**Kick-off: 750 W servo motor, 80 mm frame**

Our client sells drives to builders of packaging, woodworking and small CNC machines. They want a motor under their own name, made by us, to run on their present drive and cables. It is a mid-priced product: cost matters, but a motor that fails in a customer's machine costs more. Plan for 50,000 a year.

**Performance**
- AC servo motor for a 220 V three-phase drive that gives 4.1 A continuously and 13.4 A at peak.
- 2.39 N·m continuous and 7.17 N·m peak up to 3000 rpm. Top speed 5000 rpm, at reduced torque.
- Rotor inertia at most 1.8 kg·cm².
- Absolute shaft angle, with turns counted while the mains is off. The drive supplies 5 V and a 3.6 V battery, and reads one serial pair.
- No holding brake.

**Fixed interfaces**
- Flange 80 mm square, four 6.5 mm holes on a 90 mm circle for M6 cap screws, pilot 70 h7 × 3.
- Shaft 19 h6, 35 mm long from the mounting face, with a 6 × 6 × 25 key and an M5 × 15 thread in its end.
- Power plug: four flat contacts 2 × 0.5 mm at 3.2 mm pitch, tips 7.8 mm above the motor's side, two M2 screws 23.6 mm apart. The same plug serves braked motors, so its two brake positions must be there.
- Encoder plug: seven pins 0.6 × 0.4 mm in two rows at 2 mm pitch, four M1.6 screws on 8 × 16.7 mm.

**Size and mass**
- At most 100 mm behind the mounting face, within the 80 mm square. Sockets may rise 10 mm on one side.
- At most 2.4 kg.

**Loads and surroundings**
- 392 N across the shaft at half its length, and 147 N along it either way.
- Continuous duty in 40 °C air, bolted to an aluminium plate of 250 × 250 × 6 mm.
- IP67 with plugs fitted. Expect oil and coolant splash.

# The design

The flange, shaft and plugs are given, so my freedom lies in 100 mm of length, an 80 mm square and 4.1 A. Rated power is 2.39 N·m × 314 rad/s = 751 W. The drive's current asks for 2.39 / 4.1 = 0.58 N·m per ampere.

**Getting the torque from 4.1 A**

I start with a rotor 47 mm across and 38 mm long. Rated torque is then 102 N at its rim, spread over 5,600 mm², or 18 kPa; peak is 54 kPa. Neodymium magnets can do that without a fan. Inertia grows with the fourth power of the diameter, so I don't go wider: counted as solid steel, the rotor with its shaft comes to about 1.5 kg·cm².

A distributed winding would run smoothly, but its overlapping end turns stand some 12 to 15 mm off each face of the stack. Twelve coils, each on its own tooth, stand 5.5 mm off including the bobbin. The difference alone would break the length limit. Twelve teeth go with ten poles. Cogging then repeats every 6°, so I split the magnets into two rows turned 3° apart.

A one-piece stator sheet, wound by needle, needs a lane for the needle in every slot. I want that room for copper. So the teeth form a star, joined at the bore by webs 0.5 mm thick. Wound bobbins slide on from outside, and a yoke ring follows along dovetails. Neighbouring coils end up 0.8 mm apart, with 0.25 mm aramid paper between them. The price is leakage: a saturated web takes up to 0.5 × 37.8 mm² × 2 T = 0.04 mWb.

Each coil has 42 turns of 0.67 mm wire, four coils in series to a phase. At the rated point a phase must link 0.58 / (1.5 × 5 × √2) = 0.055 Wb. Over 168 turns, less 4% for phase spread and stagger, that is 0.34 mWb a tooth. A tooth of 6.2 × 37.8 mm carries it at 1.45 T, which is good use of M270-35A sheet. The stator's flux alternates at 250 Hz at 3000 rpm, so its sheets are 0.35 mm. The rotor's is nearly steady, and 0.5 mm M400-50A will do.

The magnets are 3.6 mm thick. At 5000 rpm each pulls outward with 0.0056 kg × 0.0215 m × 524² = 33 N, or 0.15 MPa on its glue. A 0.2 mm glass wrap guards against a bad bond and leaves 0.4 mm of running gap.

**Fitting it into 100 mm**

Set end to end, bearings, coils and encoder don't fit. I let both bearing bosses reach inside the winding. The front boss overlaps the bobbins by 4.5 mm, and the rear boss overlaps the potted coil end by 6.4 mm. Without this the motor would be 101.8 mm long; with it, 90.9 mm.

An extruded body with a separate front flange would be cheap to tool, but it puts another joint between pilot and rear bearing, and another seal. At this volume I die-cast housing and flange as one piece in A380. Four side slides form the corner channels for the M6 heads. The pilot, seal seat and front bearing seat are turned afterwards. Pockets in the pilot's face bring 6.5 mm of metal down to 3.5 mm. The face also has four blind 2.5 mm holes.

**Holding things tight when hot**

Aluminium grows away from steel by about 11 millionths per kelvin. The stator is 0.08 mm larger than its seat. From 20 to 110 °C the fit loses 11e-6 × 74 × 90 = 0.073 mm. The 0.007 mm left is less than an H7 seat may vary, so a tighter fit must be worked out. Epoxy potting, cast round four ribs in the housing, locks the stator as well and carries heat out of the coil ends.

The front bearing, a 6004, has 0.02 mm of press. It would lose 0.037 mm at 100 °C, so I add retaining compound and a bevelled circlip that wedges it against its shoulder. The rear 6002 slides in its seat. An O-ring stops its outer ring from creeping, and a wave spring pushes it forward with 178 N, more than the 147 N thrust.

The bearings stand 57.6 mm apart. A side load of 392 N becomes 392 × 85.1 / 57.6 = 579 N at the front and 187 N at the rear. Bending in the C45 shaft peaks near 14 MPa under the front bearing. Fourfold, for the circlip groove's notch, that is still far below the steel's fatigue strength of some 250 MPa, so the standard shaft end and the bearings set its diameters, not strength. At peak torque the key carries 755 N on about 2.2 × 22 mm of the customer's hub: 16 MPa.

**Reading the angle in a hot chamber**

I expect about 100 °C behind the rear bearing. An optical disc there needs a clean room, cool parts and a guarded gap. A magnet on the shaft's end, facing a sensor chip, stands grease and heat better. The disc sits 2.4 mm below the board, and the chip fills part of that. The board's moulded carrier centres in the web behind the rear bearing. Since stray field now matters, a steel cup lies under the carrier and the cover is steel too.

**Sockets, wires and water**

Loose mains leads would have to be threaded past the rotor and could chafe. Instead the four power contacts have long tails that pass a window in the housing. Three slide into forks on a ring-shaped connection board, which joins the coils in star. The fourth meets an earth lug, screwed to the bracket. All joints at motor voltage are then buried in potting. Seven thin encoder wires pass a slot in the bracket to a plug on the board. The two brake positions have idle pins.

Oil and heat decide for fluororubber throughout: a shaft seal with its sprung lip outward, O-rings at body and cover, and a moulded gasket under each socket, squeezed by a fifth. The power socket's screw holes are blind, with 0.8 mm of wall beneath them.

Sheets are stamped, and sockets, bobbins and carrier are moulded in glass-filled PBT. Bearings, magnets, wire, shaft seal, O-rings and screws are bought.

**Order of work**

Bobbins are wound, slid on the star and closed by the yoke. The connection board is soldered on, and the hot housing shrinks over the stator. Then come the power socket, soldering through the open rear, and potting. The front bearing goes in, then the rotor from the rear, the bracket, earth screw, shaft seal and encoder, and last the cover and key. The encoder board comes out behind four cover screws. The winding can't be repaired.

**Against the brief**

- Continuous torque: to be tested. I estimate 2.4 N·m at 4.1 A with magnets at 100 °C, which is no margin. If it falls short, the stack must grow into the 9.1 mm of spare length.
- Peak torque: to be tested; estimate 7.5 N·m at 13.4 A.
- 5000 rpm: to be tested. At 38 V per 1000 rpm the motor makes 190 V of the 220 V, so torque falls to perhaps 1.4 N·m.
- Inertia: met, about 1.5 of 1.8 kg·cm².
- Absolute angle and turn count: to be tested with the client's drive. Only the bare board and its connector are drawn; the sensor chip and its circuit are still to be designed.
- No brake: met.
- Flange, shaft and plug interfaces: met to the given sizes. The margin is thin at the flange: a 10 mm M6 cap head clears the root of its corner channel by only 0.1 mm, and the bolt can shift 0.25 mm in its hole. The root must go deeper.
- Length: met, 90.9 of 100 mm. Section: met, 80 mm square. Sockets: met, 8.6 of 10 mm.
- Mass: met, 2.12 of 2.4 kg.
- Shaft loads: met for strength. Life is the weak side. With full side load and full outward pull together, the front bearing sees an equivalent load of about 850 N and lasts roughly 7,500 h at 3000 rpm. I have to ask the client for real hours and loads; a longer life takes a larger bearing.
- Continuous duty at 40 °C: to be tested. Copper loss is 3 × 4.1² × 0.9 Ω × 1.43 hot = 65 W, and I estimate 130 °C in a class F winding. The encoder's plug is a 105 °C type in a chamber near 100 °C, so a smaller mounting plate could overheat it; a plug and header rated for more heat must replace the present pair. The winding has no thermometer; only the encoder's own temperature can be read, so the client must confirm that the drive's overload limit protects the copper.
- IP67: to be tested, as are the seals and plastics in the client's oil and coolant.
- Cost: not costed; it needs tool and part prices at 50,000 a year.

design.py (build123d, millimetres) builds the pieces and their assembly, and ends with product, the parts list, where each made piece names the folder of its shop programs. Its other words: bodies: what moves as one, the first standing still; joins: how the copies of a body hold; joints: a tree, each at 0 in the pose drawn; flexible: thin and springy; cables: drawn only; order: each copy with the way it comes from, and how far; show: about six seconds of the product at work; stands: false if it is held, hung or bolted down; mounted: what a wall, door or bench holds; in_place: wound, tied or threaded where it sits; yearly: how many are made in a year; spec: the ratings, loads, sizes and flows of such a product; drives: what moves each axis; tolerances: datums, sizes and fits that matter, by piece. Part 1 of 2:

FILE: design.py
"""AC servo motor, 750 W, 80 mm frame: 12 slots, 10 poles, magnetic multi-turn encoder, IP67, no brake.

Pieces are built in the motor's frame: z runs rearwards from the mounting face, and the sockets stand on +y.
"""
import functools
import math

from build123d import *


# ---------------------------------------------------------------- housing
FRAME = 80
HALF = FRAME / 2
FLANGE_T, FLANGE_R, FLANGE_EDGE = 8.1, 8.2, 0.5
FLANGE_DRAFT = 0.6  # the flange's back falls away toward the four slides
BOLT_CIRCLE, BOLT_D = 90, 6.5
PILOT_D, PILOT_H = 69.98, 3  # 70 h7
HOUSING_L, SEAM = 73, 0.3
FLAT, EDGE_R, ROOT_R, CHANNEL_DRAFT = 26.1, 3, 6.5, 1.5  # half a flat, and the corner channels between the flats
RELIEF_L, RELIEF_DEEP = 2, 0.8  # room for the bolts' washers behind the flange
POCKET_RADII, POCKET_RIB, POCKET_DRAFT = (22.5, 30), 10.3, 3
POCKET_DEEP = 3
PIN_CIRCLE, PIN_HOLE_D = 42.6, 2.5
PIN_HOLE_DEEP = 3.5
SEAL_RINGS = (23.2, 26.7)  # the open side of the shaft seal, between its lip and its case
LEAD = 0.5  # lead-in of bores and spigots
# The inside of the housing
FRONT_WALL = 3.5
SEAL_D, SEAL_W, SEAL_Z, SEAL_STOP_D = 30, 5, -2.7, 28.6
FRONT_BEARING, FRONT_BEARING_Z = (20, 42, 12), 4  # 6004: bore, outside, width
FRONT_BEARING_END, BEARING_RELIEF_D = FRONT_BEARING_Z + FRONT_BEARING[2], 36
FRONT_SEAT_D = FRONT_BEARING[1] - 0.02  # N6
# A bevelled circlip wedges itself along the groove's flank, and clamps the bearing to its shoulder
BORE_CLIP_D, BORE_CLIP_T, BORE_CLIP_BEVEL = 44.2, 1.65, 15
BORE_CLIP_GROOVE_D, BORE_CLIP_GROOVE_Z = 45, (FRONT_BEARING_END - 0.3, FRONT_BEARING_END + 1.7)
BOSS_D, BOSS_END = 49, 19.5
CORE_DRAFT, WALL_DRAFT, CORE_END_R = 2, 0.6, 0.6
RIB_W, RIB_TOP = 2.4, 12
COIL_ROOM_D, STATOR_SEAT_D, MOUTH_D, SEAT_RELIEF = 72.8, 74, 74.2, (0.3, 1.5)
RING_LEAD, RING_LEAD_ANGLE = 1, 20  # lead-in for the body's O-ring, ISO 3601-2
WINDOW_W, WINDOW_Z, WINDOW_R = 15, (62.5, 69.4), 2.5
DIAGONALS = (45, 135, 225, 315)

# ---------------------------------------------------------------- rear bracket and cover
BRACKET_END, BRACKET_DRAFT = 87.6, 1
BRACKET_SCREW, RECESS_Z = (35.6, 21.5), 80.1
RECESS_WALL, RECESS_FLOOR, RECESS_R, RECESS_EDGE_R = 17.4, 31.5, 4, 2
PAD_X, PAD_R, PAD_R_DEEP = (10, 31.8), 2.5, 12  # seat of the encoder socket, and its round front corner
RIM, RIM_EDGE, RECESS_EDGE, COVER_T, COVER_PLAY = 1.1, 0.3, 0.4, 1, 0.4
COVER_Z = BRACKET_END - COVER_T
COVER_SCREW = (34.8, 11.9)
LENGTH = 90.9
DOME_R, DOME_BEND = 30, 2
# The inside of the bracket
SPIGOT_PLAY = 0.02
SPIGOT_D, SPIGOT_BORE, SPIGOT_Z = MOUTH_D - SPIGOT_PLAY, 70.2, 66.8  # H7/h6, with 3 of plain land between its lead-in and the groove
NOTCH_W = WINDOW_W + 2  # where the spigot passes the window
BODY_RING, BODY_GROOVE_Z, BODY_GROOVE_D = (72, 1), (70.3, 71.7), 72.65
WEB_Z = (74.5, 77)
REAR_BEARING, REAR_BEARING_Z = (15, 32, 9), 63.1  # 6002: bore, outside, width
REAR_SEAT_D = REAR_BEARING[1] + 0.02  # G6: the bearing slides, and an O-ring keeps it from creeping round
CREEP_RING, CREEP_GROOVE_D, CREEP_GROOVE_W, CREEP_Z = (32, 1.5), 34.5, 2, REAR_BEARING_Z + REAR_BEARING[2] / 2
REAR_BOSS_D, REAR_BOSS_Z, HUB_HOLE_D = 38.4, REAR_BEARING_Z - LEAD, 20
CHAMBER_D = 63.5
EAR_POCKET, EAR_POCKET_DEEP = [(37.5, -9, 1.2), (27.5, -23.7, 1.2), (37.5, -23.7, 1.5)], 10
EAR_POCKET_ANGLES = (0, 180, 270)  # the fourth ear holds the wires' slot
SIDE_POCKET, SIDE_POCKET_X, SIDE_POCKET_DEEP = (17.5, 2.2), 37, 7.5
COVER_RING, COVER_GROOVE_W, COVER_GROOVE_DEEP = (66, 1.5), 2, 1.15
WIRE_SLOT, WIRE_SLOT_Z, WIRE_SLOT_END = (9.2, 6), 80.1, 17.5
CARRIER_CIRCLE, CARRIER_ANGLES, CARRIER_BOSS_Z, SCREW_BOSS_D = 44, (90, 270), 70.8, 7
EARTH_R, EARTH_ANGLE, EARTH_Z, EARTH_BOSS_D = 27.6, 128, 71.9, 10.5
EARTH_SEAT_Z, EARTH_SEAT_D = 74.1, 6.5  # the earth screw's head lies sunk under the shield
WAVE_OD, WAVE_ID, WAVE_T, WAVES, WAVE_PRESS = 31.8, 25, 0.8, 3, 0.2

# ---------------------------------------------------------------- stator
# The laminations are of electrical steel to EN 10106, bought annealed and coated with bonding varnish: M270-35A in the stator, M400-50A in the rotor
STATOR_SHEET, ROTOR_SHEET, STACK_Z, STACK_L = 0.35, 0.5, 20.5, 38
STATOR_SHEETS, ROTOR_SHEETS = int(STACK_L / STATOR_SHEET), int(STACK_L / ROTOR_SHEET)  # the varnish makes up the stator's length
STACK_END, STACK_MIDDLE = STACK_Z + STACK_L, STACK_Z + STACK_L / 2
TEETH, FIRST_TOOTH = 12, 45.5  # the power socket's tails pass between the pins of the second and third coils
TOOTH_ANGLES = [FIRST_TOOTH + k * 360 / TEETH for k in range(TEETH)]
STATOR_OD, STATOR_BORE = STATOR_SEAT_D + 0.08, 48.2  # a shrink fit that is still tight at 110 C
TOOTH_W, SHOE_BACK, YOKE_FLAT, YOKE_CORNER_R = 6.2, 25, 33.2, 3
BRIDGE, BRIDGE_W = 0.5, 3.6  # webs that saturate join the twelve teeth into one star
DOVETAIL_NECK, DOVETAIL_W, DOVETAIL_END, BUTT_PLAY, FLANK_PLAY = 3.8, 4.6, 34.7, 0.04, 0.1
SHEET_R = 0.25
BOBBIN_WALL, BOBBIN_FLANGE, BOBBIN_R, BOBBIN_DRAFT = 0.8, 0.82, 1, 0.5
BOBBIN_PLAY, BOBBIN_END_PLAY = 0.05, 0.15
INNER_FLANGE, OUTER_FLANGE, FLANGE_CORNER = (12.9, STACK_L + 8.6), (15.8, STACK_L + 11), 2  # across, along
# The outer flange's front end has a ramp and a pointed nose, which centre the yoke and turn its slots onto the dovetails
RAMP, RAMP_ANGLE, NOSE_W, NOSE_TIP, NOSE_H = 0.3, 30, DOVETAIL_NECK + 2 * (FLANK_PLAY - BOBBIN_PLAY), 1, 1
# 42 turns a coil give 38 V per 1000 rpm and 1.8 ohm between terminals, and leave 0.8 between the wires of neighbouring coils
WIRE, TURNS = 0.722, (9, 8, 9, 8, 6, 2)  # 0.67 to IEC 60317, grade 1, at its thickest; turns of each nested layer
LAYER_RISE, WINDING_W = WIRE * math.sqrt(3) / 2, 6.5
COIL_IN = SHOE_BACK + BOBBIN_FLANGE
COIL_OUT = COIL_IN + WINDING_W
BOBBIN_BACK = COIL_OUT + BOBBIN_FLANGE
CORNER_Y = TOOTH_W / 2 + BOBBIN_PLAY + BOBBIN_WALL - BOBBIN_R  # centres of the winding's corners
CORNER_Z = STACK_L / 2 + BOBBIN_END_PLAY
SEPARATOR_R, SEPARATOR = 24.7, (9.5, 0.25, STACK_L + 9)  # phase paper in every slot: inner edge; wide, thick, long
# Each bobbin has two towers with a pin, on which the wire begins and ends
TERMINAL_X, TERMINAL_Y, TERMINAL_W, TERMINAL_L, TERMINAL_POINT, WRAP_TURNS = 33.75, 2, 0.8, 6.5, 0.6, 3
TOWER_W, TOWER_BACK, TOWER_TOP, WIRE_WAY = 2.6, 35.2, CORNER_Z + 3, 1
TOWER_SIDE = TERMINAL_Y + TOWER_W / 2
LINK_OD, LINK_ID, LINK_T, LINK_Z = 70.8, 49, 1.2, STACK_MIDDLE + OUTER_FLANGE[1] / 2
LINK_TOP = LINK_Z + LINK_T
TERMINAL_Z, TERMINAL_HOLE = LINK_TOP + 0.8 - TERMINAL_L - STACK_MIDDLE, 1.4
# The tails of the power socket slide into three flared forks on the connection board, and along the earth lug; they are long enough to give
FORK_D, FORK_H, FORK_SLOT, FORK_FLOOR, FORK_SHANK, FORK_HOLE, FORK_ROWS = 2.4, 2.6, 0.5, 0.5, 1.6, 1.7, (28.6, 32.4)
LUG_Y, LUG_T, LUG_W, LUG_BEND, LUG_EYE_R, LUG_SLANT, LUG_COLLAR, LUG_TONGUE, LUG_SLOT = 29, 0.8, 3.6, 0.8, 3, 60, 1, 1.2, (1, 2)
LUG_TONGUE_Y = 28.1  # its solder joint keeps clear of the coil's top layer
POTTING_TOP, POTTING_D, POTTING_RIM_Z = 69, SPIGOT_BORE - 1, SPIGOT_Z - 0.3

# ---------------------------------------------------------------- rotor
SHAFT_D, SHAFT_TIP, TIP_LEAD = 18.99, -35, (0.5, 1.5)  # 19 h6
TIP_THREAD, TIP_THREAD_L, CENTRE_D = 5, 15, 6.4
KEY_W, KEY_L, KEY_OVER, KEY_EDGE, KEY_HOLE_AT, KEY_SINK_D = 6, 25, 21.5, 0.3, 9, 3.8  # DIN 6885 key, one end round
KEYWAY_W = KEY_W - 0.02  # 6 P9
KEY_TOP = KEY_OVER - 9.5
KEY_ANGLE = 107.5
# The rotor's inside
SEAT_FIT = 0.01  # k5
BALLS, FRONT_BALL, REAR_BALL = 9, 6.35, 4.76
FRONT_SEAT_Z, CLIP_GROOVE_D, CLIP_GROOVE_W, CLIP_T = 1.4, 19, 1.3, 1.2  # DIN 471, 20 x 1.2
UNDERCUT_W, CORE_UNDERCUT_W, UNDERCUT_DEEP = 1.2, 0.6, 0.2
COLLAR_D, CORE_BORE, CORE_FIT, REAR_COLLAR_D, SHAFT_END = 25, 22, 0.06, 19, 74
POLES, MAGNET_SEAT, MAGNET_W, MAGNET_OD, MAGNET_ROWS = 10, 19.9, 12, 47, 2
ROW_L, MAGNET_PLAY, MAGNET_END_PLAY, MAGNET_RIB, RIB_LEAD = STACK_L / MAGNET_ROWS, 0.05, 0.1, 0.8, 0.1
MAGNET_L = ROW_L - 2 * MAGNET_END_PLAY
STAGGER = 360 / math.lcm(TEETH, POLES) / MAGNET_ROWS  # half a period of the cogging
STACKING_CIRCLE, STACKING_D = 31, 3  # holes for the stacking pins, half the stagger off a pole: the second row is stacked face down
WRAP_T = 0.2
BALANCE_OD, BALANCE_T = 40.5, 1.5

# ---------------------------------------------------------------- encoder
HUB_AF, HUB_TOP, HUB_PILOT_D, HUB_PILOT_L, HUB_THREAD, HUB_STUD_L = 12, 80.2, 6, 2, 4, 8.5
HUB_NECK_D, HUB_NECK_L = 3, 1.5
DISC_D, DISC_T, DISC_POCKET_D = 8, 2.5, 8.1  # two-pole magnet
SHIELD_OD, SHIELD_BORE, SHIELD_T, SHIELD_RIM, SHIELD_BEND = 58, 20.5, 0.8, 81, 2
CARRIER_Z, CARRIER_T, CARRIER_OD, CARRIER_BORE, EAR_W = WEB_Z[1] + SHIELD_T, 1.6, 37.4, 16.6, 7.6
CARRIER_PILOT_D, CARRIER_PILOT_Z = HUB_HOLE_D - 0.15, 75.4  # centres the sensor on the rear bearing
CARRIER_LEDGE_D, CARRIER_LIP = 33.8, 1
ENCODER_D, ENCODER_Z, BOARD_T = 35, 82.6, 1.6
POST_CIRCLE, POST_ANGLES, POST_D = 29, (135, 315), 5.6
HEADER_X, HEADER = 11.6, (5.35, 9, 4.2)  # Molex Pico-Clasp, seven ways, side entry: back face; deep, wide, high
PLUG, PLUG_IN = (5, 7.2, 2.4), 4

# ---------------------------------------------------------------- sockets: x rearwards, y across, z out of the motor
MOULD_DRAFT = 1
POWER_Z = 62.8
POWER_BASE, POWER_BASE_R, POWER_BASE_H, POWER_LEDGE_H = (18.5, 28.4), 2.5, 4.6, 3
POWER_SCREW, POWER_CORNER = (7, 11.8), (1.3, 6.5)  # the slanted step runs from x at the end to y at the side
POWER_SHROUD, POWER_SHROUD_R, POWER_H = (12.4, 16.2), 2, 8.6
POWER_RECESS, POWER_RECESS_DEEP, SHROUD_EDGE = (10.6, 13.8), 0.4, 0.35
POWER_FLOOR, POWER_HOLLOW, POWER_HOLLOW_H = 3.4, (12, 14.4), 1.8
BLADE_ROOM, BLADE_X, BLADE_PITCH = (4.4, 13.4), 3.1, 3.2
BLADE_W, BLADE_T, BLADE_TOP = 2, 0.5, 7.8
BLADE_FOOT, BLADE_TAIL_W, BLADE_ANCHOR_W = -12.5, 1.4, 3
BRAKE_ROOM, BRAKE_ROOM_X, IDLE_PIN = (3.8, 4.2), -2.9, (-3.1, 3.2)
KEY_SLOT, KEY_SLOT_PITCH, DIMPLE, DIMPLE_PITCH, SLOT_DEEP = (3.6, 0.8), 6.3, (0.8, 1.3), 2.7, 1
SIGNAL_X, SIGNAL_Z = 21, 79.8
SIGNAL_BASE, SIGNAL_BASE_R, SIGNAL_BASE_H, SIGNAL_LEDGE_H = (13, 21.4), 2, 2.4, 1.4
SIGNAL_SCREW, SIGNAL_NOTCH_W, PLUG_HOLES, PLUG_HOLE_D = 8.8, 4, (8, 16.7), 1.9
SIGNAL_SHROUD, SIGNAL_ROOM, SIGNAL_KEY, SIGNAL_H, SIGNAL_FLOOR = (7.4, 10.3), (5, 8.5), 1.2, 6.3, 2.2
PIN_W, PIN_T, PIN_L, PIN_PITCH, PIN_ANCHOR = 0.6, 0.4, 6.5, 2, (1.2, 1.7, 2.5)
SIGNAL_PIN_FOOT, IDLE_PIN_FOOT = -1, 0.5
GASKET_W, GASKET_H, GLAND_W, GLAND_DEEP = 0.9, 1.5, 1.5, 1.2
POWER_GASKET, SIGNAL_GASKET, GASKET_R = (15.2, 17.6), (9.2, 11.2), 2  # along their middles
INSERT_D, POWER_INSERT_L, POST_INSERT_L = 3, 3, 4

DRILL_POINT = 140
CLEAR = {2: 2.2, 2.5: 2.9, 3: 3.4, 4: 4.5}
PITCH = {1.6: 0.35, 2: 0.4, 2.5: 0.45, 3: 0.5, 4: 0.7, 5: 0.8}
# Blind threads as size, full thread and drilled depth
BRACKET_TAP, COVER_TAP, SIGNAL_TAP, PLUG_TAP = (4, 10, 12), (2.5, 6.8, 7.8), (2, 5.4, 6.4), (1.6, 3.2, 4)
POWER_TAP = (2, 3.1, 3.7)  # flat-bottomed, so that 0.8 of wall stays under it
TIP_TAP, HUB_TAP = (TIP_THREAD, TIP_THREAD_L, 18), (HUB_THREAD, 10, 12)

ON_FLOOR = (Align.CENTER, Align.CENTER, Align.MIN)


def tan(degrees):
    return math.tan(math.radians(degrees))


def turned(point, degrees):
    c, s = math.cos(math.radians(degrees)), math.sin(math.radians(degrees))
    return (point[0] * c - point[1] * s, point[0] * s + point[1] * c, *point[2:])


def pinwheel(point):
    return [turned(point, 90 * k) for k in range(4)]


def on_circle(d, angles):
    return [turned((d / 2, 0), a) for a in angles]


BOLTS, PIN_HOLES = on_circle(BOLT_CIRCLE, DIAGONALS), on_circle(PIN_CIRCLE, DIAGONALS)
CARRIER_SCREWS = on_circle(CARRIER_CIRCLE, CARRIER_ANGLES)
BRACKET_SCREWS, COVER_SCREWS, POSTS = pinwheel(BRACKET_SCREW), pinwheel(COVER_SCREW), on_circle(POST_CIRCLE, POST_ANGLES)
EARTH = turned((EARTH_R, 0), EARTH_ANGLE)
POWER_SCREWS = [(i * POWER_SCREW[0], j * POWER_SCREW[1]) for i in (-1, 1) for j in (-1, 1)]
POWER_INSERTS = [(0, j * POWER_SCREW[1]) for j in (-1, 1)]
SIGNAL_SCREWS = [(0, j * SIGNAL_SCREW) for j in (-1, 1)]
PLUG_SCREWS = [(i * PLUG_HOLES[0] / 2, j * PLUG_HOLES[1] / 2) for i in (-1, 1) for j in (-1, 1)]  # the encoder cable's own
BLADES = [(BLADE_X, (1.5 - k) * BLADE_PITCH) for k in range(4)]  # U, V, W, earth
FORKS = [(x, FORK_ROWS[k % 2]) for k, (_, x) in enumerate(BLADES[:3])]
LUG_FOOT = (BLADES[3][1] - (FORK_SLOT + LUG_T) / 2, LUG_Y)
LUG_TONGUE_AT = (LUG_FOOT[0], LUG_TONGUE_Y)
TERMINALS = [(TERMINAL_X, TERMINAL_Y), (TERMINAL_X, -TERMINAL_Y)]  # start, finish
STACKING_HOLES = on_circle(STACKING_CIRCLE, (STAGGER / 2, 180 + STAGGER / 2))
IDLE_PINS = [(IDLE_PIN[0], j * IDLE_PIN[1]) for j in (-1, 1)]
SIGNAL_PINS = [(PIN_PITCH / 2, (1.5 - k) * PIN_PITCH) for k in range(4)] + [(-PIN_PITCH / 2, (k - 1) * PIN_PITCH) for k in range(3)]
POWER_FACE = Plane((0, HALF, POWER_Z), x_dir=(0, 0, 1), z_dir=(0, 1, 0))
SIGNAL_FACE = Plane((SIGNAL_X, HALF, SIGNAL_Z), x_dir=(0, 0, 1), z_dir=(0, 1, 0))


# ---------------------------------------------------------------- sketches and tools that pieces share
def rounded(before, corner, after):
    """Start, middle, end and centre of the arc that rounds a corner (x, y, radius)."""
    at = Vector(*corner[:2])
    u, v = ((Vector(*p[:2]) - at).normalized() for p in (before, after))
    half, middle = math.radians(u.get_angle(v)) / 2, (u + v).normalized()
    leg, centre = corner[2] / math.tan(half), at + middle * (corner[2] / math.sin(half))
    return at + u * leg, centre - middle * corner[2], at + v * leg, centre


def figure(corners, plane=Plane.XY):
    """A polygon; a third number rounds that corner."""
    turns = [rounded(corners[k - 1], c, corners[(k + 1) % len(corners)])[:3] if len(c) > 2 else (Vector(*c),) for k, c in enumerate(corners)]
    edges = []
    for before, turn in zip(turns[-1:] + turns, turns):
        edges.append(Edge.make_line(before[-1], turn[0]))
        if len(turn) > 1:
            edges.append(Edge.make_three_point_arc(*turn))
    face = Face(Wire(edges))
    return plane * (face if face.normal_at().Z > 0 else -face)


def drafted(face, z0, z1, degrees, end_r=0):
    """A prism from z0 to z1 whose walls lean in by the draft; end_r rounds its far end."""
    prism = Solid.extrude(Pos(0, 0, z0) * face, (0, 0, z1 - z0))
    walls = [f for f in prism.faces() if abs(f.normal_at().Z) < 0.5]
    prism = prism.draft(walls, Plane((0, 0, z0), z_dir=(0, 0, z1 - z0)), degrees)
    return prism.fillet(end_r, prism.edges().filter_by_position(Axis.Z, z1 - 0.01, z1 + 0.01)) if end_r else prism


def edged(prism, size):
    """The prism with its upper edges chamfered."""
    return prism.chamfer(size, None, prism.edges().group_by(Axis.Z)[-1])


def lathe(corners):
    """A half section (radius, z), to be revolved about z."""
    return figure(corners, Plane.XZ)


def tapped(d, thread, drilled, point=DRILL_POINT):
    """The room of a blind thread, from z = 0 down."""
    core = (d - PITCH[d]) / 2
    with BuildPart() as tool:
        revolve(lathe([(0, 0), (d / 2, 0), (d / 2, -thread), (core, -thread), (core, -drilled), (0, -drilled - core * tan(90 - point / 2))]), Axis.Z)
    return tool.part


def body_outline(inset=0.0, channel=0.0):
    """The square with its four corner channels; inset moves all of it in, channel only the channels."""
    lean, side = tan(CHANNEL_DRAFT), HALF - inset
    flat = FLAT - (inset + channel) * math.hypot(1, lean) + inset * lean
    root = (flat + side * lean) / (1 + lean)
    quarter = [(side, flat, EDGE_R - inset), (root, root, ROOT_R + inset + channel), (flat, side, EDGE_R - inset)]
    return figure([turned(c, 90 * k) for k in range(4) for c in quarter])


def rear_outline(inset):
    """The body's outline less the four recesses of the bracket's screws."""
    wall, floor = RECESS_WALL - inset, RECESS_FLOOR - inset
    recess = [(floor, wall, RECESS_R + inset), (FRAME, wall), (FRAME, HALF), (floor, HALF)]
    with BuildSketch() as sketch:
        add(body_outline(inset))
        for k in range(4):
            add(figure([turned(c, 90 * k) for c in recess]), mode=Mode.SUBTRACT)
        corners = [v for v in sketch.vertices() for x, y in pinwheel((v.X, v.Y))
                   if (abs(y - wall) < 1e-4 and x > HALF - inset - 1e-4) or (abs(x - floor) < 1e-4 and y > FLAT - inset)]
        fillet(corners, max(RECESS_EDGE_R - inset, 0.6))
    return sketch.sketch.face()


def ring(outside, bore, thick):
    with BuildPart() as part:
        with BuildSketch():
            Circle(outside / 2)
            Circle(bore / 2, mode=Mode.SUBTRACT)
        extrude(amount=thick)
    return part.part


def band(size, width):
    """A rounded rectangular ring along a gasket's middle."""
    with BuildSketch() as sketch:
        RectangleRounded(size[0] + width, size[1] + width, GASKET_R + width / 2)
        RectangleRounded(size[0] - width, size[1] - width, GASKET_R - width / 2, mode=Mode.SUBTRACT)
    return sketch.sketch


# ---------------------------------------------------------------- castings and cover
def seal_seat():
    """(radius, z) from the pilot's face to the seal's stop."""
    return [(SEAL_D / 2 + LEAD, -PILOT_H), (SEAL_D / 2, LEAD - PILOT_H), (SEAL_D / 2, SEAL_Z + SEAL_W), (SEAL_STOP_D / 2, SEAL_Z + SEAL_W)]


def bearing_seat():
    """(radius, z) from the seal's stop to the end of the boss."""
    seat, relief = FRONT_SEAT_D / 2, BEARING_RELIEF_D / 2
    return [(SEAL_STOP_D / 2, FRONT_WALL), (relief, FRONT_WALL), (relief, FRONT_BEARING_Z), (seat, FRONT_BEARING_Z), (seat, BOSS_END - LEAD), (seat + LEAD, BOSS_END)]


def clip_flank(r):
    """The point (radius, z) of the circlip groove's slanted flank."""
    return r, BORE_CLIP_GROOVE_Z[1] - (r - FRONT_BEARING[1] / 2) * tan(BORE_CLIP_BEVEL)


def clip_groove():
    root, inside = BORE_CLIP_GROOVE_D / 2, BEARING_RELIEF_D / 2
    with BuildPart() as groove:
        revolve(lathe([(0, BORE_CLIP_GROOVE_Z[0]), (root, BORE_CLIP_GROOVE_Z[0]), clip_flank(root), clip_flank(inside), (0, clip_flank(inside)[1])]), Axis.Z)
    return groove.part


def stator_seat():
    """(radius, z) from the stator's shoulder, where a relief takes the stack's corner, to the mouth."""
    seat, mouth = STATOR_SEAT_D / 2, MOUTH_D / 2
    return [(seat + SEAT_RELIEF[0], STACK_Z), (seat + SEAT_RELIEF[0], STACK_Z + SEAT_RELIEF[1] / 2), (seat, STACK_Z + SEAT_RELIEF[1]), (seat, STACK_END + LEAD),
            (mouth, STACK_END + 3 * LEAD), (mouth, HOUSING_L - RING_LEAD), (mouth + RING_LEAD * tan(RING_LEAD_ANGLE), HOUSING_L)]


@functools.cache
def housing_room():
    """The housing's hollow, less four ribs that run from the bearing's boss to the bolts."""
    with BuildPart() as room:
        revolve(lathe([
            (0, -PILOT_H), *seal_seat(), *bearing_seat(), (BOSS_D / 2, BOSS_END),
            (BOSS_D / 2 + (BOSS_END - FRONT_WALL) * tan(CORE_DRAFT), FRONT_WALL, 1.5),
            (COIL_ROOM_D / 2 - (STACK_Z - FRONT_WALL) * tan(WALL_DRAFT), FRONT_WALL, 1.5),
            (COIL_ROOM_D / 2, STACK_Z), *stator_seat(), (0, HOUSING_L)]), Axis.Z)
        with BuildSketch(Plane.XY.offset(RIB_TOP)):
            with PolarLocations((BOSS_D + STATOR_SEAT_D) / 4, 4, DIAGONALS[0]):
                Rectangle((STATOR_SEAT_D - BOSS_D) / 2, RIB_W)
        extrude(amount=FRONT_WALL - RIB_TOP - LEAD, taper=-CORE_DRAFT, mode=Mode.SUBTRACT)
    return room.part


@functools.cache
def housing_body():
    """The housing before it is grooved and drilled."""
    with BuildSketch() as pockets:
        Circle(POCKET_RADII[1])
        Circle(POCKET_RADII[0], mode=Mode.SUBTRACT)
        for angle in DIAGONALS[:2]:
            Rectangle(FRAME, POCKET_RIB, rotation=angle, mode=Mode.SUBTRACT)
        fillet(pockets.vertices(), 0.8)
    with BuildPart() as housing:
        with BuildSketch():
            RectangleRounded(FRAME, FRAME, FLANGE_R)
        extrude(amount=FLANGE_T)
        chamfer(housing.edges().group_by(Axis.Z)[0], FLANGE_EDGE)
        for k in range(4):
            facet = Plane((FLAT - 1, 0, FLANGE_T), z_dir=(tan(FLANGE_DRAFT), 0, 1))
            split(bisect_by=Plane(Rot(0, 0, 90 * k) * facet.location), keep=Keep.BOTTOM)
        extrude(Pos(0, 0, FLANGE_T - 1) * body_outline(channel=RELIEF_DEEP), amount=RELIEF_L + 1)
        extrude(Pos(0, 0, FLANGE_T + RELIEF_L) * body_outline(), amount=HOUSING_L - FLANGE_T - RELIEF_L)
        chamfer(housing.edges().group_by(Axis.Z)[-1], SEAM)
        revolve(lathe([(0, 0), (PILOT_D / 2, 0), (PILOT_D / 2, LEAD - PILOT_H), (PILOT_D / 2 - LEAD, -PILOT_H), (0, -PILOT_H)]), Axis.Z)
        add(housing_room(), mode=Mode.SUBTRACT)
        add([drafted(f, -PILOT_H, POCKET_DEEP - PILOT_H, POCKET_DRAFT, CORE_END_R) for f in pockets.faces()], mode=Mode.SUBTRACT)
    return housing.part


def window():
    """The way through the wall for the power socket's tails."""
    with BuildPart() as way:
        with BuildSketch(POWER_FACE):
            with Locations((sum(WINDOW_Z) / 2 - POWER_Z, 0)):
                RectangleRounded(WINDOW_Z[1] - WINDOW_Z[0], WINDOW_W, WINDOW_R)
        extrude(amount=FORK_ROWS[0] - HALF)
    return way.part


def make_housing():
    with BuildPart() as housing:
        add(housing_body())
        with Locations(Plane.XY.reverse()), Locations(*BOLTS):
            CounterSinkHole(BOLT_D / 2, BOLT_D / 2 + LEAD, FLANGE_T + LEAD, 90)
        with Locations(*[(*p, -PILOT_H) for p in PIN_HOLES]):
            Cylinder(PIN_HOLE_D / 2, PIN_HOLE_DEEP, align=ON_FLOOR, mode=Mode.SUBTRACT)
        add(clip_groove(), mode=Mode.SUBTRACT)
        with Locations(*[(*p, HOUSING_L) for p in BRACKET_SCREWS]):
            add(tapped(*BRACKET_TAP), mode=Mode.SUBTRACT)
        with Locations(POWER_FACE), Locations(*POWER_SCREWS):
            add(tapped(*POWER_TAP, point=180), mode=Mode.SUBTRACT)
        add(window(), mode=Mode.SUBTRACT)
    return housing.part


def spigot_notch():
    x = NOTCH_W / 2
    return drafted(figure([(-x, FORK_ROWS[0]), (x, FORK_ROWS[0]), (x, HALF), (-x, HALF)]), SPIGOT_Z, WINDOW_Z[1], 2 * CORE_DRAFT, CORE_END_R)


@functools.cache
def bracket_body():
    """The bracket before it is drilled."""
    seat, lean = REAR_SEAT_D / 2, tan(BRACKET_DRAFT)
    with BuildPart() as bracket:
        add(edged(drafted(body_outline(), HOUSING_L, RECESS_Z, BRACKET_DRAFT), RECESS_EDGE))
        add(edged(drafted(rear_outline(0), HOUSING_L, BRACKET_END, BRACKET_DRAFT), RIM_EDGE))
        pad = figure([(PAD_X[0], FLAT - 1), (PAD_X[1], FLAT - 1), (PAD_X[1], HALF + 1), (PAD_X[0], HALF + 1)])
        add(drafted(pad, HOUSING_L, COVER_Z, BRACKET_DRAFT))
        split(bisect_by=SIGNAL_FACE, keep=Keep.BOTTOM)
        extrude(Pos(0, 0, BRACKET_END) * rear_outline(RIM + (BRACKET_END - HOUSING_L) * lean), amount=-COVER_T, mode=Mode.SUBTRACT)
        for angle in EAR_POCKET_ANGLES:
            add(drafted(figure([turned(c, angle) for c in EAR_POCKET]), COVER_Z, COVER_Z - EAR_POCKET_DEEP, CORE_DRAFT, CORE_END_R), mode=Mode.SUBTRACT)
        with BuildSketch(Plane.XY.offset(COVER_Z)):
            with PolarLocations(SIDE_POCKET_X, 4):
                SlotOverall(*SIDE_POCKET, rotation=90)
        extrude(amount=-SIDE_POCKET_DEEP, taper=CORE_DRAFT, mode=Mode.SUBTRACT)
        revolve(lathe([  # spigot, with the groove of the body's O-ring
            (0, SPIGOT_Z), (SPIGOT_D / 2 - LEAD, SPIGOT_Z), (SPIGOT_D / 2, SPIGOT_Z + LEAD), (SPIGOT_D / 2, BODY_GROOVE_Z[0]),
            (BODY_GROOVE_D / 2, BODY_GROOVE_Z[0]), (BODY_GROOVE_D / 2, BODY_GROOVE_Z[1]), (SPIGOT_D / 2, BODY_GROOVE_Z[1]),
            (SPIGOT_D / 2, HOUSING_L), (0, HOUSING_L)]), Axis.Z)
        with Locations((0, 0, REAR_BOSS_Z)):
            Cylinder(HALF / 2, SPIGOT_Z - REAR_BOSS_Z, align=ON_FLOOR)
        revolve(lathe([  # room for the potting and the earth lug, round the bearing's boss
            (REAR_BOSS_D / 2, REAR_BOSS_Z), (REAR_BOSS_D / 2 + (WEB_Z[0] - REAR_BOSS_Z) * tan(CORE_DRAFT), WEB_Z[0], 1.2),
            (SPIGOT_BORE / 2 - (WEB_Z[0] - SPIGOT_Z) * tan(2 * CORE_DRAFT), WEB_Z[0], 1.2), (SPIGOT_BORE / 2, SPIGOT_Z),
            (SPIGOT_BORE / 2, REAR_BOSS_Z)]), Axis.Z, mode=Mode.SUBTRACT)
        add(spigot_notch(), mode=Mode.SUBTRACT)
        with BuildSketch(Plane.XY.offset(CARRIER_BOSS_Z)):
            for p in CARRIER_SCREWS:
                SlotCenterPoint(Vector(p) * 0.9, p, SCREW_BOSS_D)
        extrude(amount=WEB_Z[0] + LEAD - CARRIER_BOSS_Z, taper=-2 * CORE_DRAFT)
        with BuildSketch(Plane.XY.offset(EARTH_Z)):
            with Locations(EARTH):
                Circle(EARTH_BOSS_D / 2)
        extrude(amount=WEB_Z[0] + LEAD - EARTH_Z, taper=-2 * CORE_DRAFT)
        revolve(lathe([  # bearing seat, way for the hub, encoder chamber
            (0, REAR_BOSS_Z), (seat + LEAD, REAR_BOSS_Z), (seat, REAR_BOSS_Z + LEAD), (seat, WEB_Z[0]), (HUB_HOLE_D / 2, WEB_Z[0]),
            (HUB_HOLE_D / 2, WEB_Z[1]), (CHAMBER_D / 2, WEB_Z[1], 0.8), (CHAMBER_D / 2, COVER_Z), (0, COVER_Z)]), Axis.Z, mode=Mode.SUBTRACT)
    return bracket.part


def make_bracket():
    with BuildPart() as bracket:
        add(bracket_body())
        with BuildSketch(Plane.XY.offset(COVER_Z)):
            Circle((sum(COVER_RING) + COVER_GROOVE_W) / 2)
            Circle((sum(COVER_RING) - COVER_GROOVE_W) / 2, mode=Mode.SUBTRACT)
        extrude(amount=-COVER_GROOVE_DEEP, mode=Mode.SUBTRACT)
        with Locations(*[(*p, HOUSING_L) for p in BRACKET_SCREWS]):
            Cylinder(CLEAR[4] / 2, RECESS_Z - HOUSING_L, align=ON_FLOOR, mode=Mode.SUBTRACT)
        with Locations(*[(*p, COVER_Z) for p in COVER_SCREWS]):
            add(tapped(*COVER_TAP), mode=Mode.SUBTRACT)
        with Locations(*[(*p, WEB_Z[1]) for p in CARRIER_SCREWS]):
            Hole(1.5, WEB_Z[1] - CARRIER_BOSS_Z)
        with Locations((*EARTH, WEB_Z[1])):
            CounterBoreHole(CLEAR[3] / 2, EARTH_SEAT_D / 2, WEB_Z[1] - EARTH_SEAT_Z, WEB_Z[1] - EARTH_Z)
        with Locations((0, 0, CREEP_Z)):
            Cylinder(CREEP_GROOVE_D / 2, CREEP_GROOVE_W, mode=Mode.SUBTRACT)
        for places, sizes in ((SIGNAL_SCREWS, SIGNAL_TAP), (PLUG_SCREWS, PLUG_TAP)):
            with Locations(SIGNAL_FACE), Locations(*places):
                add(tapped(*sizes), mode=Mode.SUBTRACT)
        with BuildSketch(SIGNAL_FACE):
            with Locations((WIRE_SLOT_Z - SIGNAL_Z, 0)):
                SlotOverall(*WIRE_SLOT, rotation=90)
        extrude(amount=WIRE_SLOT_END - HALF, mode=Mode.SUBTRACT)
        x, z = PAD_X[1] - SIGNAL_X, HOUSING_L - SIGNAL_Z
        with BuildSketch(SIGNAL_FACE):
            with Locations((z, x)):
                Rectangle(2 * PAD_R, 2 * PAD_R)
            with Locations((z + PAD_R, x - PAD_R)):
                Circle(PAD_R, mode=Mode.SUBTRACT)
        extrude(amount=-PAD_R_DEEP, mode=Mode.SUBTRACT)
    return bracket.part


def cover_section(outer, reach):
    """One face of the cover from the axis outwards: the outer, or the inner."""
    t, rise = (0 if outer else COVER_T), LENGTH - BRACKET_END
    shift = t * tan(22.5)
    return [(0, LENGTH - t), (DOME_R - rise - shift, LENGTH - t, DOME_BEND + COVER_T - t),
            (DOME_R - shift, BRACKET_END - t, COVER_T + t), (reach, BRACKET_END - t)]


def make_cover():
    with BuildPart() as cover:
        revolve(lathe(cover_section(True, FRAME) + cover_section(False, FRAME)[::-1]), Axis.Z)
        inset = RIM + COVER_PLAY + (BRACKET_END - HOUSING_L) * tan(BRACKET_DRAFT)
        extrude(Pos(0, 0, COVER_Z - 1) * rear_outline(inset), amount=LENGTH - COVER_Z + 2, mode=Mode.INTERSECT)
        with Locations(*[(*p, BRACKET_END) for p in COVER_SCREWS]):
            Hole(CLEAR[2.5] / 2, COVER_T)
    return cover.part


# ---------------------------------------------------------------- stator
def dovetail(butt=0.0, flank=0.0):
    """One flank of a tooth's end, from the yoke's flat outwards."""
    return [(YOKE_FLAT - BUTT_PLAY + butt, DOVETAIL_NECK / 2 + flank, SHEET_R), (DOVETAIL_END + butt, DOVETAIL_W / 2 + flank, SHEET_R)]


def all_round(half, count):
    """An outline from the upper half of one of its sectors, given from the outside of the sector to its middle."""
    sector = [(c[0], -c[1], *c[2:]) for c in half] + half[::-1]
    return [turned(c, 360 * k / count) for k in range(count) for c in sector]


def star_outline():
    pitch = 180 / TEETH
    bridge = turned((STATOR_BORE / 2 + BRIDGE, -BRIDGE_W / 2), pitch)
    shoe = (SHOE_BACK, bridge[1] + (SHOE_BACK - bridge[0]) * tan(pitch))
    flank = [(SHOE_BACK, TOOTH_W / 2, 0.1), (YOKE_FLAT - BUTT_PLAY, TOOTH_W / 2, SHEET_R)]
    return all_round([(*bridge, SHEET_R), (*shoe, SHEET_R), *flank, *dovetail()], TEETH)


def slot_corners():
    return [turned((YOKE_FLAT, YOKE_FLAT * tan(180 / TEETH), YOKE_CORNER_R), 360 * k / TEETH) for k in range(TEETH)]


def yoke_opening():
    tooth = all_round(dovetail(BUTT_PLAY, FLANK_PLAY), TEETH)
    return [c for k, corner in enumerate(slot_corners()) for c in (*tooth[4 * k:4 * k + 4], corner)]


def make_tooth_lamination():
    with BuildPart() as lamination:
        with BuildSketch():
            add(figure(star_outline()))
            Circle(STATOR_BORE / 2, mode=Mode.SUBTRACT)
        extrude(amount=STATOR_SHEET)
    return lamination.part


def make_yoke_lamination():
    with BuildPart() as lamination:
        with BuildSketch():
            Circle(STATOR_OD / 2)
            add(figure(yoke_opening()), mode=Mode.SUBTRACT)
        extrude(amount=STATOR_SHEET)
    return lamination.part


def winding_room():
    """Between the flanges, whose faces lean for the mould's slides."""
    reach = OUTER_FLANGE[0]
    lean = reach * tan(BOBBIN_DRAFT)
    with BuildPart() as room:
        extrude(figure([(COIL_IN, 0), (COIL_IN - lean, -reach), (COIL_OUT + lean, -reach), (COIL_OUT, 0),
                        (COIL_OUT + lean, reach), (COIL_IN - lean, reach)]), amount=STACK_L, both=True)
    return room.part


def winding_section(layers):
    r = BOBBIN_R + (WIRE + (layers - 1) * LAYER_RISE if layers else 0)
    return figure([(i * (CORNER_Y + r), j * (CORNER_Z + r), r) for i, j in pinwheel((1, 1))])


@functools.cache
def bobbin_body():
    """On the tooth along x, about the middle of the stack."""
    end, side, floor = OUTER_FLANGE[1] / 2, TOWER_SIDE + WIRE_WAY, CORNER_Z + BOBBIN_R
    with BuildPart() as bobbin:
        for x, size in ((SHOE_BACK, INNER_FLANGE), (COIL_OUT, OUTER_FLANGE)):
            with BuildSketch(Plane.YZ.offset(x)):
                RectangleRounded(*size, FLANGE_CORNER)
            extrude(amount=BOBBIN_FLANGE)
        add(winding_room(), mode=Mode.SUBTRACT)
        extrude(Plane.YZ.offset(SHOE_BACK) * winding_section(0), amount=BOBBIN_BACK - SHOE_BACK)
        with BuildSketch(Plane.YZ.offset(BOBBIN_BACK)):
            Rectangle(TOOTH_W + 2 * BOBBIN_PLAY, STACK_L + 2 * BOBBIN_END_PLAY)
        extrude(amount=SHOE_BACK - BOBBIN_BACK, taper=-BOBBIN_DRAFT, mode=Mode.SUBTRACT)
        with BuildSketch(Plane.YZ.offset(BOBBIN_BACK)):  # the wire's ways in and out, between two wings that carry the board
            add(figure([(-side, TOWER_TOP), (TOWER_SIDE, TOWER_TOP), (TOWER_SIDE, floor), (side, floor), (side, end), (-side, end)]))
        extrude(amount=-BOBBIN_FLANGE, mode=Mode.SUBTRACT)
        with BuildSketch(Plane.YZ.offset(BOBBIN_BACK)):  # towers, which stop the yoke
            with Locations(*[(y, CORNER_Z) for _, y in TERMINALS]):
                Rectangle(TOWER_W, TOWER_TOP - CORNER_Z, align=(Align.CENTER, Align.MIN))
        extrude(amount=TOWER_BACK - BOBBIN_BACK)
        with BuildSketch(Plane.YZ.offset(BOBBIN_BACK)):  # nose
            half = [(NOSE_TIP / 2, -end), (NOSE_W / 2, -floor), (NOSE_W / 2, -CORNER_Z)]
            add(figure(half + [(-y, z) for y, z in half[::-1]]))
        extrude(amount=NOSE_H)
        split(bisect_by=Plane((BOBBIN_BACK - RAMP, 0, -end), z_dir=(1, 0, -tan(RAMP_ANGLE))), keep=Keep.BOTTOM)
    return bobbin.part


def make_terminal_pin():
    with BuildPart() as pin:
        with BuildSketch():
            Rectangle(TERMINAL_W, TERMINAL_W)
        extrude(amount=TERMINAL_L - TERMINAL_POINT)
        extrude(pin.faces().sort_by(Axis.Z)[-1], amount=TERMINAL_POINT, taper=25)
    return pin.part


def terminal_pins():
    return [Pos(*p, TERMINAL_Z) * make_terminal_pin() for p in TERMINALS]


def make_bobbin():
    with BuildPart() as bobbin:
        add(bobbin_body())
        add(terminal_pins(), mode=Mode.SUBTRACT)
    return bobbin.part


def make_coil():
    """Its layers grow shorter toward the wide end of the slot. Layers and wraps are drawn as plain bands"""
    floor, wrap = CORNER_Z + BOBBIN_R, TERMINAL_W + 2 * WIRE
    with BuildPart() as coil:
        for k, turns in enumerate(TURNS):
            with BuildSketch(Plane.YZ.offset(COIL_OUT)):
                add(winding_section(k + 1))
                add(winding_section(0), mode=Mode.SUBTRACT)
            extrude(amount=-(turns + k % 2 / 2) * WIRE)
        with BuildSketch(Plane.XY.offset(TOWER_TOP)):  # wrapped round the pins, and dip soldered
            with Locations(*TERMINALS):
                RectangleRounded(wrap, wrap, WIRE)
                Rectangle(TERMINAL_W, TERMINAL_W, mode=Mode.SUBTRACT)
        extrude(amount=WRAP_TURNS * WIRE)
        with BuildSketch(Plane.YZ.offset(TERMINAL_X)):  # the start runs down beside its tower
            pin, out = TERMINAL_Y + TERMINAL_W / 2, TOWER_SIDE + WIRE
            add(figure([(TOWER_SIDE, floor), (out, floor), (out, TOWER_TOP + WIRE), (pin, TOWER_TOP + WIRE), (pin, TOWER_TOP), (TOWER_SIDE, TOWER_TOP)]))
        extrude(amount=WIRE / 2, both=True)
        for y, z, x in ((TOWER_SIDE, floor, TERMINAL_X), (-TERMINAL_Y - WIRE / 2, TOWER_TOP + WIRE, TERMINAL_X - TERMINAL_W / 2)):
            with Locations((COIL_OUT, y, z)):  # through the flange: to the first layer, from the last
                Box(x - COIL_OUT, WIRE, WIRE, align=Align.MIN)
    return coil.part


def make_separator():
    with BuildPart() as separator:
        with Locations((SEPARATOR_R, 0)):
            Box(*SEPARATOR, align=(Align.MIN, Align.CENTER, Align.CENTER))
    return separator.part


def make_connection_board():
    with BuildPart() as board:
        add(ring(LINK_OD, LINK_ID, LINK_T))
        with Locations(*[turned(p, a) for a in TOOTH_ANGLES for p in TERMINALS]):
            Hole(TERMINAL_HOLE / 2)
        with Locations(*FORKS):
            Hole(FORK_HOLE / 2)
        with BuildSketch():
            with Locations(LUG_TONGUE_AT):
                SlotOverall(*LUG_SLOT[::-1], rotation=90)
        extrude(amount=LINK_T, mode=Mode.SUBTRACT)
    return board.part


def make_fork():
    """It stands on z = 0; its slot runs along y and flares at both mouths."""
    slot, r = FORK_SLOT / 2, FORK_D / 2
    half = [(slot + 0.4, -r), (slot, -r / 3), (slot, r / 3), (slot + 0.4, r)]
    with BuildPart() as fork:
        revolve(lathe([(0, -LINK_T), (FORK_SHANK / 2, -LINK_T), (FORK_SHANK / 2, 0), (r, 0), (r, FORK_H), (0, FORK_H)]), Axis.Z)
        extrude(figure(half + [(-x, y) for x, y in half[::-1]], Plane.XY.offset(FORK_FLOOR)), amount=FORK_H, mode=Mode.SUBTRACT)
    return fork.part


def lug_arm():
    """From the bend, slanting to the eye and back."""
    x, r = LUG_FOOT[0] - LUG_T / 2 - LUG_BEND, LUG_EYE_R
    sides = []
    for j in (1, -1):
        y, (u, v) = LUG_FOOT[1] + j * LUG_W / 2, turned((-r, j * r), LUG_SLANT)
        end = (EARTH[0] + u, EARTH[1] + v)
        sides.append([(x, y), (end[0] + (y - end[1]) / tan(LUG_SLANT), y, r), (*end, r - 0.1)])
    return sides[0] + sides[1][::-1]


def make_earth_lug():
    """Its tongue stands in the connection board; the earth screw draws its tapped eye against the bracket."""
    x, y = LUG_FOOT
    centre = (x - LUG_T / 2 - LUG_BEND, EARTH_Z - LUG_T - LUG_BEND)
    with BuildPart() as lug:
        extrude(figure(lug_arm(), Plane.XY.offset(EARTH_Z)), amount=-LUG_T)
        with BuildSketch(Plane.XZ.offset(-y)):
            with Locations(centre):
                Circle(LUG_BEND + LUG_T)
                Circle(LUG_BEND, mode=Mode.SUBTRACT)
                Rectangle(HALF, HALF, align=Align.MIN, mode=Mode.INTERSECT)
            with Locations((x, LINK_TOP)):
                Rectangle(LUG_T, centre[1] - LINK_TOP, align=(Align.CENTER, Align.MIN))
        extrude(amount=LUG_W / 2, both=True)
        with Locations((*LUG_TONGUE_AT, LINK_Z)):
            Box(LUG_T, LUG_TONGUE, LINK_T, align=ON_FLOOR)
        with Locations((*EARTH, EARTH_Z - LUG_T - LUG_COLLAR)):
            Cylinder((3 + LUG_T) / 2, LUG_COLLAR, align=ON_FLOOR)
        with Locations((*EARTH, EARTH_Z)):
            Hole(1.5, LUG_T + LUG_COLLAR)
    return lug.part


def make_potting():
    """Cast under vacuum in the upright housing, with a mandrel in the bore and a notched ring in the mouth. It locks the stator to the ribs,
    and buries every live part up to the power socket's floor. What seeps under and through the bobbins is left out"""
    with BuildPart() as wound_tooth:
        add([make_coil(), bobbin_body(), *terminal_pins()])
        for x0, x1, size in ((SHOE_BACK, COIL_IN, INNER_FLANGE), (COIL_OUT, YOKE_FLAT, OUTER_FLANGE)):
            with BuildSketch(Plane.YZ.offset(x0)):
                RectangleRounded(*size, FLANGE_CORNER)
            extrude(amount=x1 - x0)
        extrude(Plane.YZ.offset(COIL_IN) * winding_section(0), amount=COIL_OUT - COIL_IN)
    with BuildPart() as potting:
        add(ring(FRAME, STATOR_BORE, POTTING_RIM_Z))
        add(housing_room(), mode=Mode.INTERSECT)
        add([Pos(0, 0, LINK_Z) * ring(POTTING_D, STATOR_BORE, POTTING_TOP - LINK_Z), window(), POWER_FACE * power_hollow()])
        split(bisect_by=Plane.XY.offset(POTTING_TOP), keep=Keep.BOTTOM)
        with BuildSketch(Plane.XY.offset(STACK_Z).rotated((0, 0, FIRST_TOOTH))):  # the iron
            Circle(HALF - 1)
            add(figure(slot_corners()), mode=Mode.SUBTRACT)
            RegularPolygon(SHOE_BACK, TEETH, major_radius=False, rotation=180 / TEETH)
        extrude(amount=STACK_L, mode=Mode.SUBTRACT)
        for piece, angle in ((wound_tooth.part, FIRST_TOOTH), (make_separator(), FIRST_TOOTH + 180 / TEETH)):
            with Locations((0, 0, STACK_MIDDLE)), PolarLocations(0, TEETH, angle):
                add(piece, mode=Mode.SUBTRACT)
        add([Pos(0, 0, LINK_Z) * ring(LINK_OD, LINK_ID, LINK_T), make_earth_lug(), *[Pos(*p, LINK_TOP) * make_fork() for p in FORKS],
             *[POWER_FACE * contact for contact in power_contacts()]], mode=Mode.SUBTRACT)
    return potting.part

# ---------------------------------------------------------------- rotor
def shaft_profile():
    """(radius, z) from the tip to the rear end."""
    r, front, rear = SHAFT_D / 2, (FRONT_BEARING[0] + SEAT_FIT) / 2, (REAR_BEARING[0] + SEAT_FIT) / 2
    core, core_z, core_end = (CORE_BORE + CORE_FIT) / 2, STACK_Z - BALANCE_T, STACK_END + BALANCE_T
    return [
        (r - TIP_LEAD[0], SHAFT_TIP), (r, SHAFT_TIP + TIP_LEAD[1]), (r, FRONT_SEAT_Z), (front, FRONT_SEAT_Z + LEAD),
        (front, FRONT_BEARING_Z - CLIP_GROOVE_W), (CLIP_GROOVE_D / 2, FRONT_BEARING_Z - CLIP_GROOVE_W),
        (CLIP_GROOVE_D / 2, FRONT_BEARING_Z), (front, FRONT_BEARING_Z),
        (front, FRONT_BEARING_END - UNDERCUT_W), (front - UNDERCUT_DEEP, FRONT_BEARING_END - UNDERCUT_W), (front - UNDERCUT_DEEP, FRONT_BEARING_END),
        (COLLAR_D / 2, FRONT_BEARING_END), (COLLAR_D / 2, core_z),
        (core - UNDERCUT_DEEP, core_z), (core - UNDERCUT_DEEP, core_z + CORE_UNDERCUT_W), (core, core_z + CORE_UNDERCUT_W), (core, core_end), (core - LEAD, core_end + 2 * LEAD),
        (REAR_COLLAR_D / 2, core_end + 2 * LEAD), (REAR_COLLAR_D / 2, REAR_BEARING_Z),
        (rear - UNDERCUT_DEEP, REAR_BEARING_Z), (rear - UNDERCUT_DEEP, REAR_BEARING_Z + UNDERCUT_W), (rear, REAR_BEARING_Z + UNDERCUT_W),
        (rear, SHAFT_END - LEAD), (rear - LEAD, SHAFT_END)]


def key_outline(width, x):
    """Open at the shaft's tip, round at the inner end."""
    with BuildSketch(Plane.YZ.offset(x)) as sketch:
        with Locations((0, SHAFT_TIP)):
            SlotOverall(2 * KEY_L, width, rotation=90)
            Rectangle(2 * width, 2 * KEY_L, align=(Align.CENTER, Align.MIN), mode=Mode.INTERSECT)
    return sketch.sketch


def make_shaft():
    with BuildPart() as shaft:
        revolve(lathe([(0, SHAFT_TIP), *shaft_profile(), (0, SHAFT_END)]), Axis.Z)
        extrude(key_outline(KEYWAY_W, KEY_TOP - KEY_W), amount=KEY_W, mode=Mode.SUBTRACT)
        with Locations(Plane.XY.offset(SHAFT_TIP).reverse()):
            add(tapped(*TIP_TAP), mode=Mode.SUBTRACT)
            CounterSinkHole(1, CENTRE_D / 2, 4, 60)
        with Locations((0, 0, SHAFT_END)):
            add(tapped(*HUB_TAP), mode=Mode.SUBTRACT)
            CounterSinkHole(HUB_PILOT_D / 2, HUB_PILOT_D / 2 + 0.3, HUB_PILOT_L + LEAD, 90)
    return shaft.part


def make_key():
    with BuildPart() as key:
        extrude(key_outline(KEY_W, KEY_TOP - KEY_W), amount=KEY_W)
        faces = key.faces().sort_by(Axis.X)
        chamfer([e for e in faces[0].edges() + faces[-1].edges() if e.center().Z > SHAFT_TIP + 1], KEY_EDGE)
        with Locations(Plane.YZ.offset(KEY_TOP)), Locations((0, SHAFT_TIP + KEY_HOLE_AT)):
            CounterSinkHole(1.5, KEY_SINK_D / 2, KEY_W, 90)  # M3, to jack the key out
    return key.part


def rotor_outline():
    y = MAGNET_W / 2 + MAGNET_PLAY
    return all_round([(MAGNET_SEAT + MAGNET_RIB, y + RIB_LEAD, SHEET_R), (MAGNET_SEAT, y, SHEET_R)], POLES)


def make_rotor_lamination():
    with BuildPart() as lamination:
        with BuildSketch():
            add(figure(rotor_outline()))
            Circle(CORE_BORE / 2, mode=Mode.SUBTRACT)
            with Locations(*STACKING_HOLES):
                Circle(STACKING_D / 2, mode=Mode.SUBTRACT)
        extrude(amount=ROTOR_SHEET)
    return lamination.part


def make_magnet():
    with BuildPart() as magnet:
        with BuildSketch() as section:
            Circle(MAGNET_OD / 2)
            with Locations((MAGNET_SEAT, 0)):
                Rectangle(MAGNET_OD, MAGNET_W, align=(Align.MIN, Align.CENTER), mode=Mode.INTERSECT)
            chamfer(section.vertices().group_by(Axis.X)[0], 0.2)
        extrude(amount=MAGNET_L)
    return magnet.part


def make_magnet_wrap():
    return ring(MAGNET_OD + 2 * WRAP_T, MAGNET_OD, STACK_L)


def make_balance_ring():
    return ring(BALANCE_OD, CORE_BORE, BALANCE_T)


# ---------------------------------------------------------------- encoder
def hub_stud():
    """(radius, z) from the stud's tip to the hexagon."""
    tip, pilot, r = SHAFT_END - HUB_STUD_L, SHAFT_END - HUB_PILOT_L, (HUB_PILOT_D - 0.02) / 2
    return [(HUB_THREAD / 2 - LEAD, tip), (HUB_THREAD / 2, tip + LEAD), (HUB_THREAD / 2, pilot - HUB_NECK_L), (HUB_NECK_D / 2, pilot - HUB_NECK_L),
            (HUB_NECK_D / 2, pilot), (r - 0.3, pilot), (r, pilot + 0.3), (r, SHAFT_END)]


def make_encoder_hub():
    with BuildPart() as hub:
        with BuildSketch(Plane.XY.offset(SHAFT_END)):
            RegularPolygon(HUB_AF / 2, 6, major_radius=False)
        extrude(amount=HUB_TOP - SHAFT_END)
        revolve(lathe([(0, SHAFT_END - HUB_STUD_L), *hub_stud(), (0, SHAFT_END)]), Axis.Z)
        with Locations((0, 0, HUB_TOP)):
            Hole(DISC_POCKET_D / 2, DISC_T)
        chamfer(hub.edges().filter_by(GeomType.CIRCLE).sort_by(Axis.Z)[-1], 0.3)
    return hub.part


def shield_section(outer, top):
    t = 0 if outer else SHIELD_T
    return [(0, WEB_Z[1] + t), (SHIELD_OD / 2 - t, WEB_Z[1] + t, SHIELD_BEND + SHIELD_T - t), (SHIELD_OD / 2 - t, top)]


def make_shield():
    with BuildPart() as shield:
        revolve(lathe(shield_section(True, SHIELD_RIM) + shield_section(False, SHIELD_RIM)[::-1]), Axis.Z)
        with Locations((0, 0, CARRIER_Z)):
            Hole(SHIELD_BORE / 2, SHIELD_T)
            with Locations(*CARRIER_SCREWS):
                Hole(CLEAR[3] / 2, SHIELD_T)
    return shield.part


def make_carrier():
    lean, pilot, floor, top = tan(MOULD_DRAFT), CARRIER_PILOT_D / 2, CARRIER_Z + CARRIER_T, ENCODER_Z + CARRIER_LIP
    with BuildPart() as carrier:
        revolve(lathe([
            (CARRIER_BORE / 2, CARRIER_PILOT_Z), (pilot - LEAD, CARRIER_PILOT_Z), (pilot - 0.03, CARRIER_PILOT_Z + LEAD), (pilot, CARRIER_Z),
            (CARRIER_OD / 2 + (top - CARRIER_Z) * lean, CARRIER_Z), (CARRIER_OD / 2, top),
            (ENCODER_D / 2 + 0.2, top), (ENCODER_D / 2 + 0.1, ENCODER_Z), (CARRIER_LEDGE_D / 2, ENCODER_Z),
            (CARRIER_LEDGE_D / 2 - (ENCODER_Z - floor) * lean, floor, 0.8), (CARRIER_BORE / 2 + (floor - CARRIER_PILOT_Z) * lean, floor, 0.8)]), Axis.Z)
        with BuildSketch(Plane.XY.offset(CARRIER_Z)):
            SlotCenterPoint((0, 0), CARRIER_SCREWS[0], EAR_W)
            Circle(CARRIER_LEDGE_D / 2, mode=Mode.SUBTRACT)
        extrude(amount=CARRIER_T)
        with BuildSketch(Plane.XY.offset(ENCODER_Z)):
            with Locations(*POSTS):
                Circle(POST_D / 2)
        extrude(amount=floor - LEAD - ENCODER_Z, taper=-MOULD_DRAFT)
        with Locations(*[(*p, ENCODER_Z) for p in POSTS]):
            Hole(INSERT_D / 2, ENCODER_Z - CARRIER_Z)
        with Locations(*[(*p, floor) for p in CARRIER_SCREWS]):
            Hole(CLEAR[3] / 2, CARRIER_T)
    return carrier.part


def make_encoder_board():
    with BuildPart() as board:
        Cylinder(ENCODER_D / 2, BOARD_T, align=ON_FLOOR)
        with Locations(*POSTS):
            Hole(CLEAR[2] / 2)
    return board.part


# ---------------------------------------------------------------- sockets
def blade_outline():
    """x across, y out of the motor: the tail that reaches over the connection board, anchor in the socket's floor, blade with its lead-in."""
    w, anchor, low, high = BLADE_W / 2, BLADE_ANCHOR_W / 2, POWER_HOLLOW_H + 0.4, POWER_FLOOR - 0.4
    half = [(anchor, high, 0.25), (w, high), (w, BLADE_TOP - 0.8), (w - 0.4, BLADE_TOP, 0.25)]
    tail = [(-anchor, low, 0.25), (anchor - BLADE_TAIL_W, low), (anchor - BLADE_TAIL_W, BLADE_FOOT, 0.5), (anchor, BLADE_FOOT, 0.5)]
    return half + [(-c[0], *c[1:]) for c in half[::-1]] + tail


def make_blade():
    with BuildPart() as blade:
        with BuildSketch(Plane.XZ):
            add(figure(blade_outline()))
        extrude(amount=BLADE_T / 2, both=True)
    return blade.part


def pin_outline():
    w, (anchor, low, high) = PIN_W / 2, PIN_ANCHOR
    half = [(w, 0, 0.2), (w, low), (anchor / 2, low, 0.2), (anchor / 2, high, 0.2), (w, high), (w, PIN_L - 0.5), (w - 0.08, PIN_L, 0.2)]
    return half + [(-c[0], *c[1:]) for c in half[::-1]]


def make_pin():
    with BuildPart() as pin:
        with BuildSketch(Plane.XZ):
            add(figure(pin_outline()))
        extrude(amount=PIN_T / 2, both=True)
    return pin.part


def power_contacts():
    return [Pos(*p) * make_blade() for p in BLADES] + [Pos(*p, IDLE_PIN_FOOT) * make_pin() for p in IDLE_PINS]


def signal_contacts():
    return [Pos(*p, SIGNAL_PIN_FOOT) * make_pin() for p in SIGNAL_PINS]


def power_hollow():
    with BuildPart() as hollow:
        with BuildSketch():
            RectangleRounded(*POWER_HOLLOW, 1)
        extrude(amount=POWER_HOLLOW_H, taper=MOULD_DRAFT)
    return hollow.part
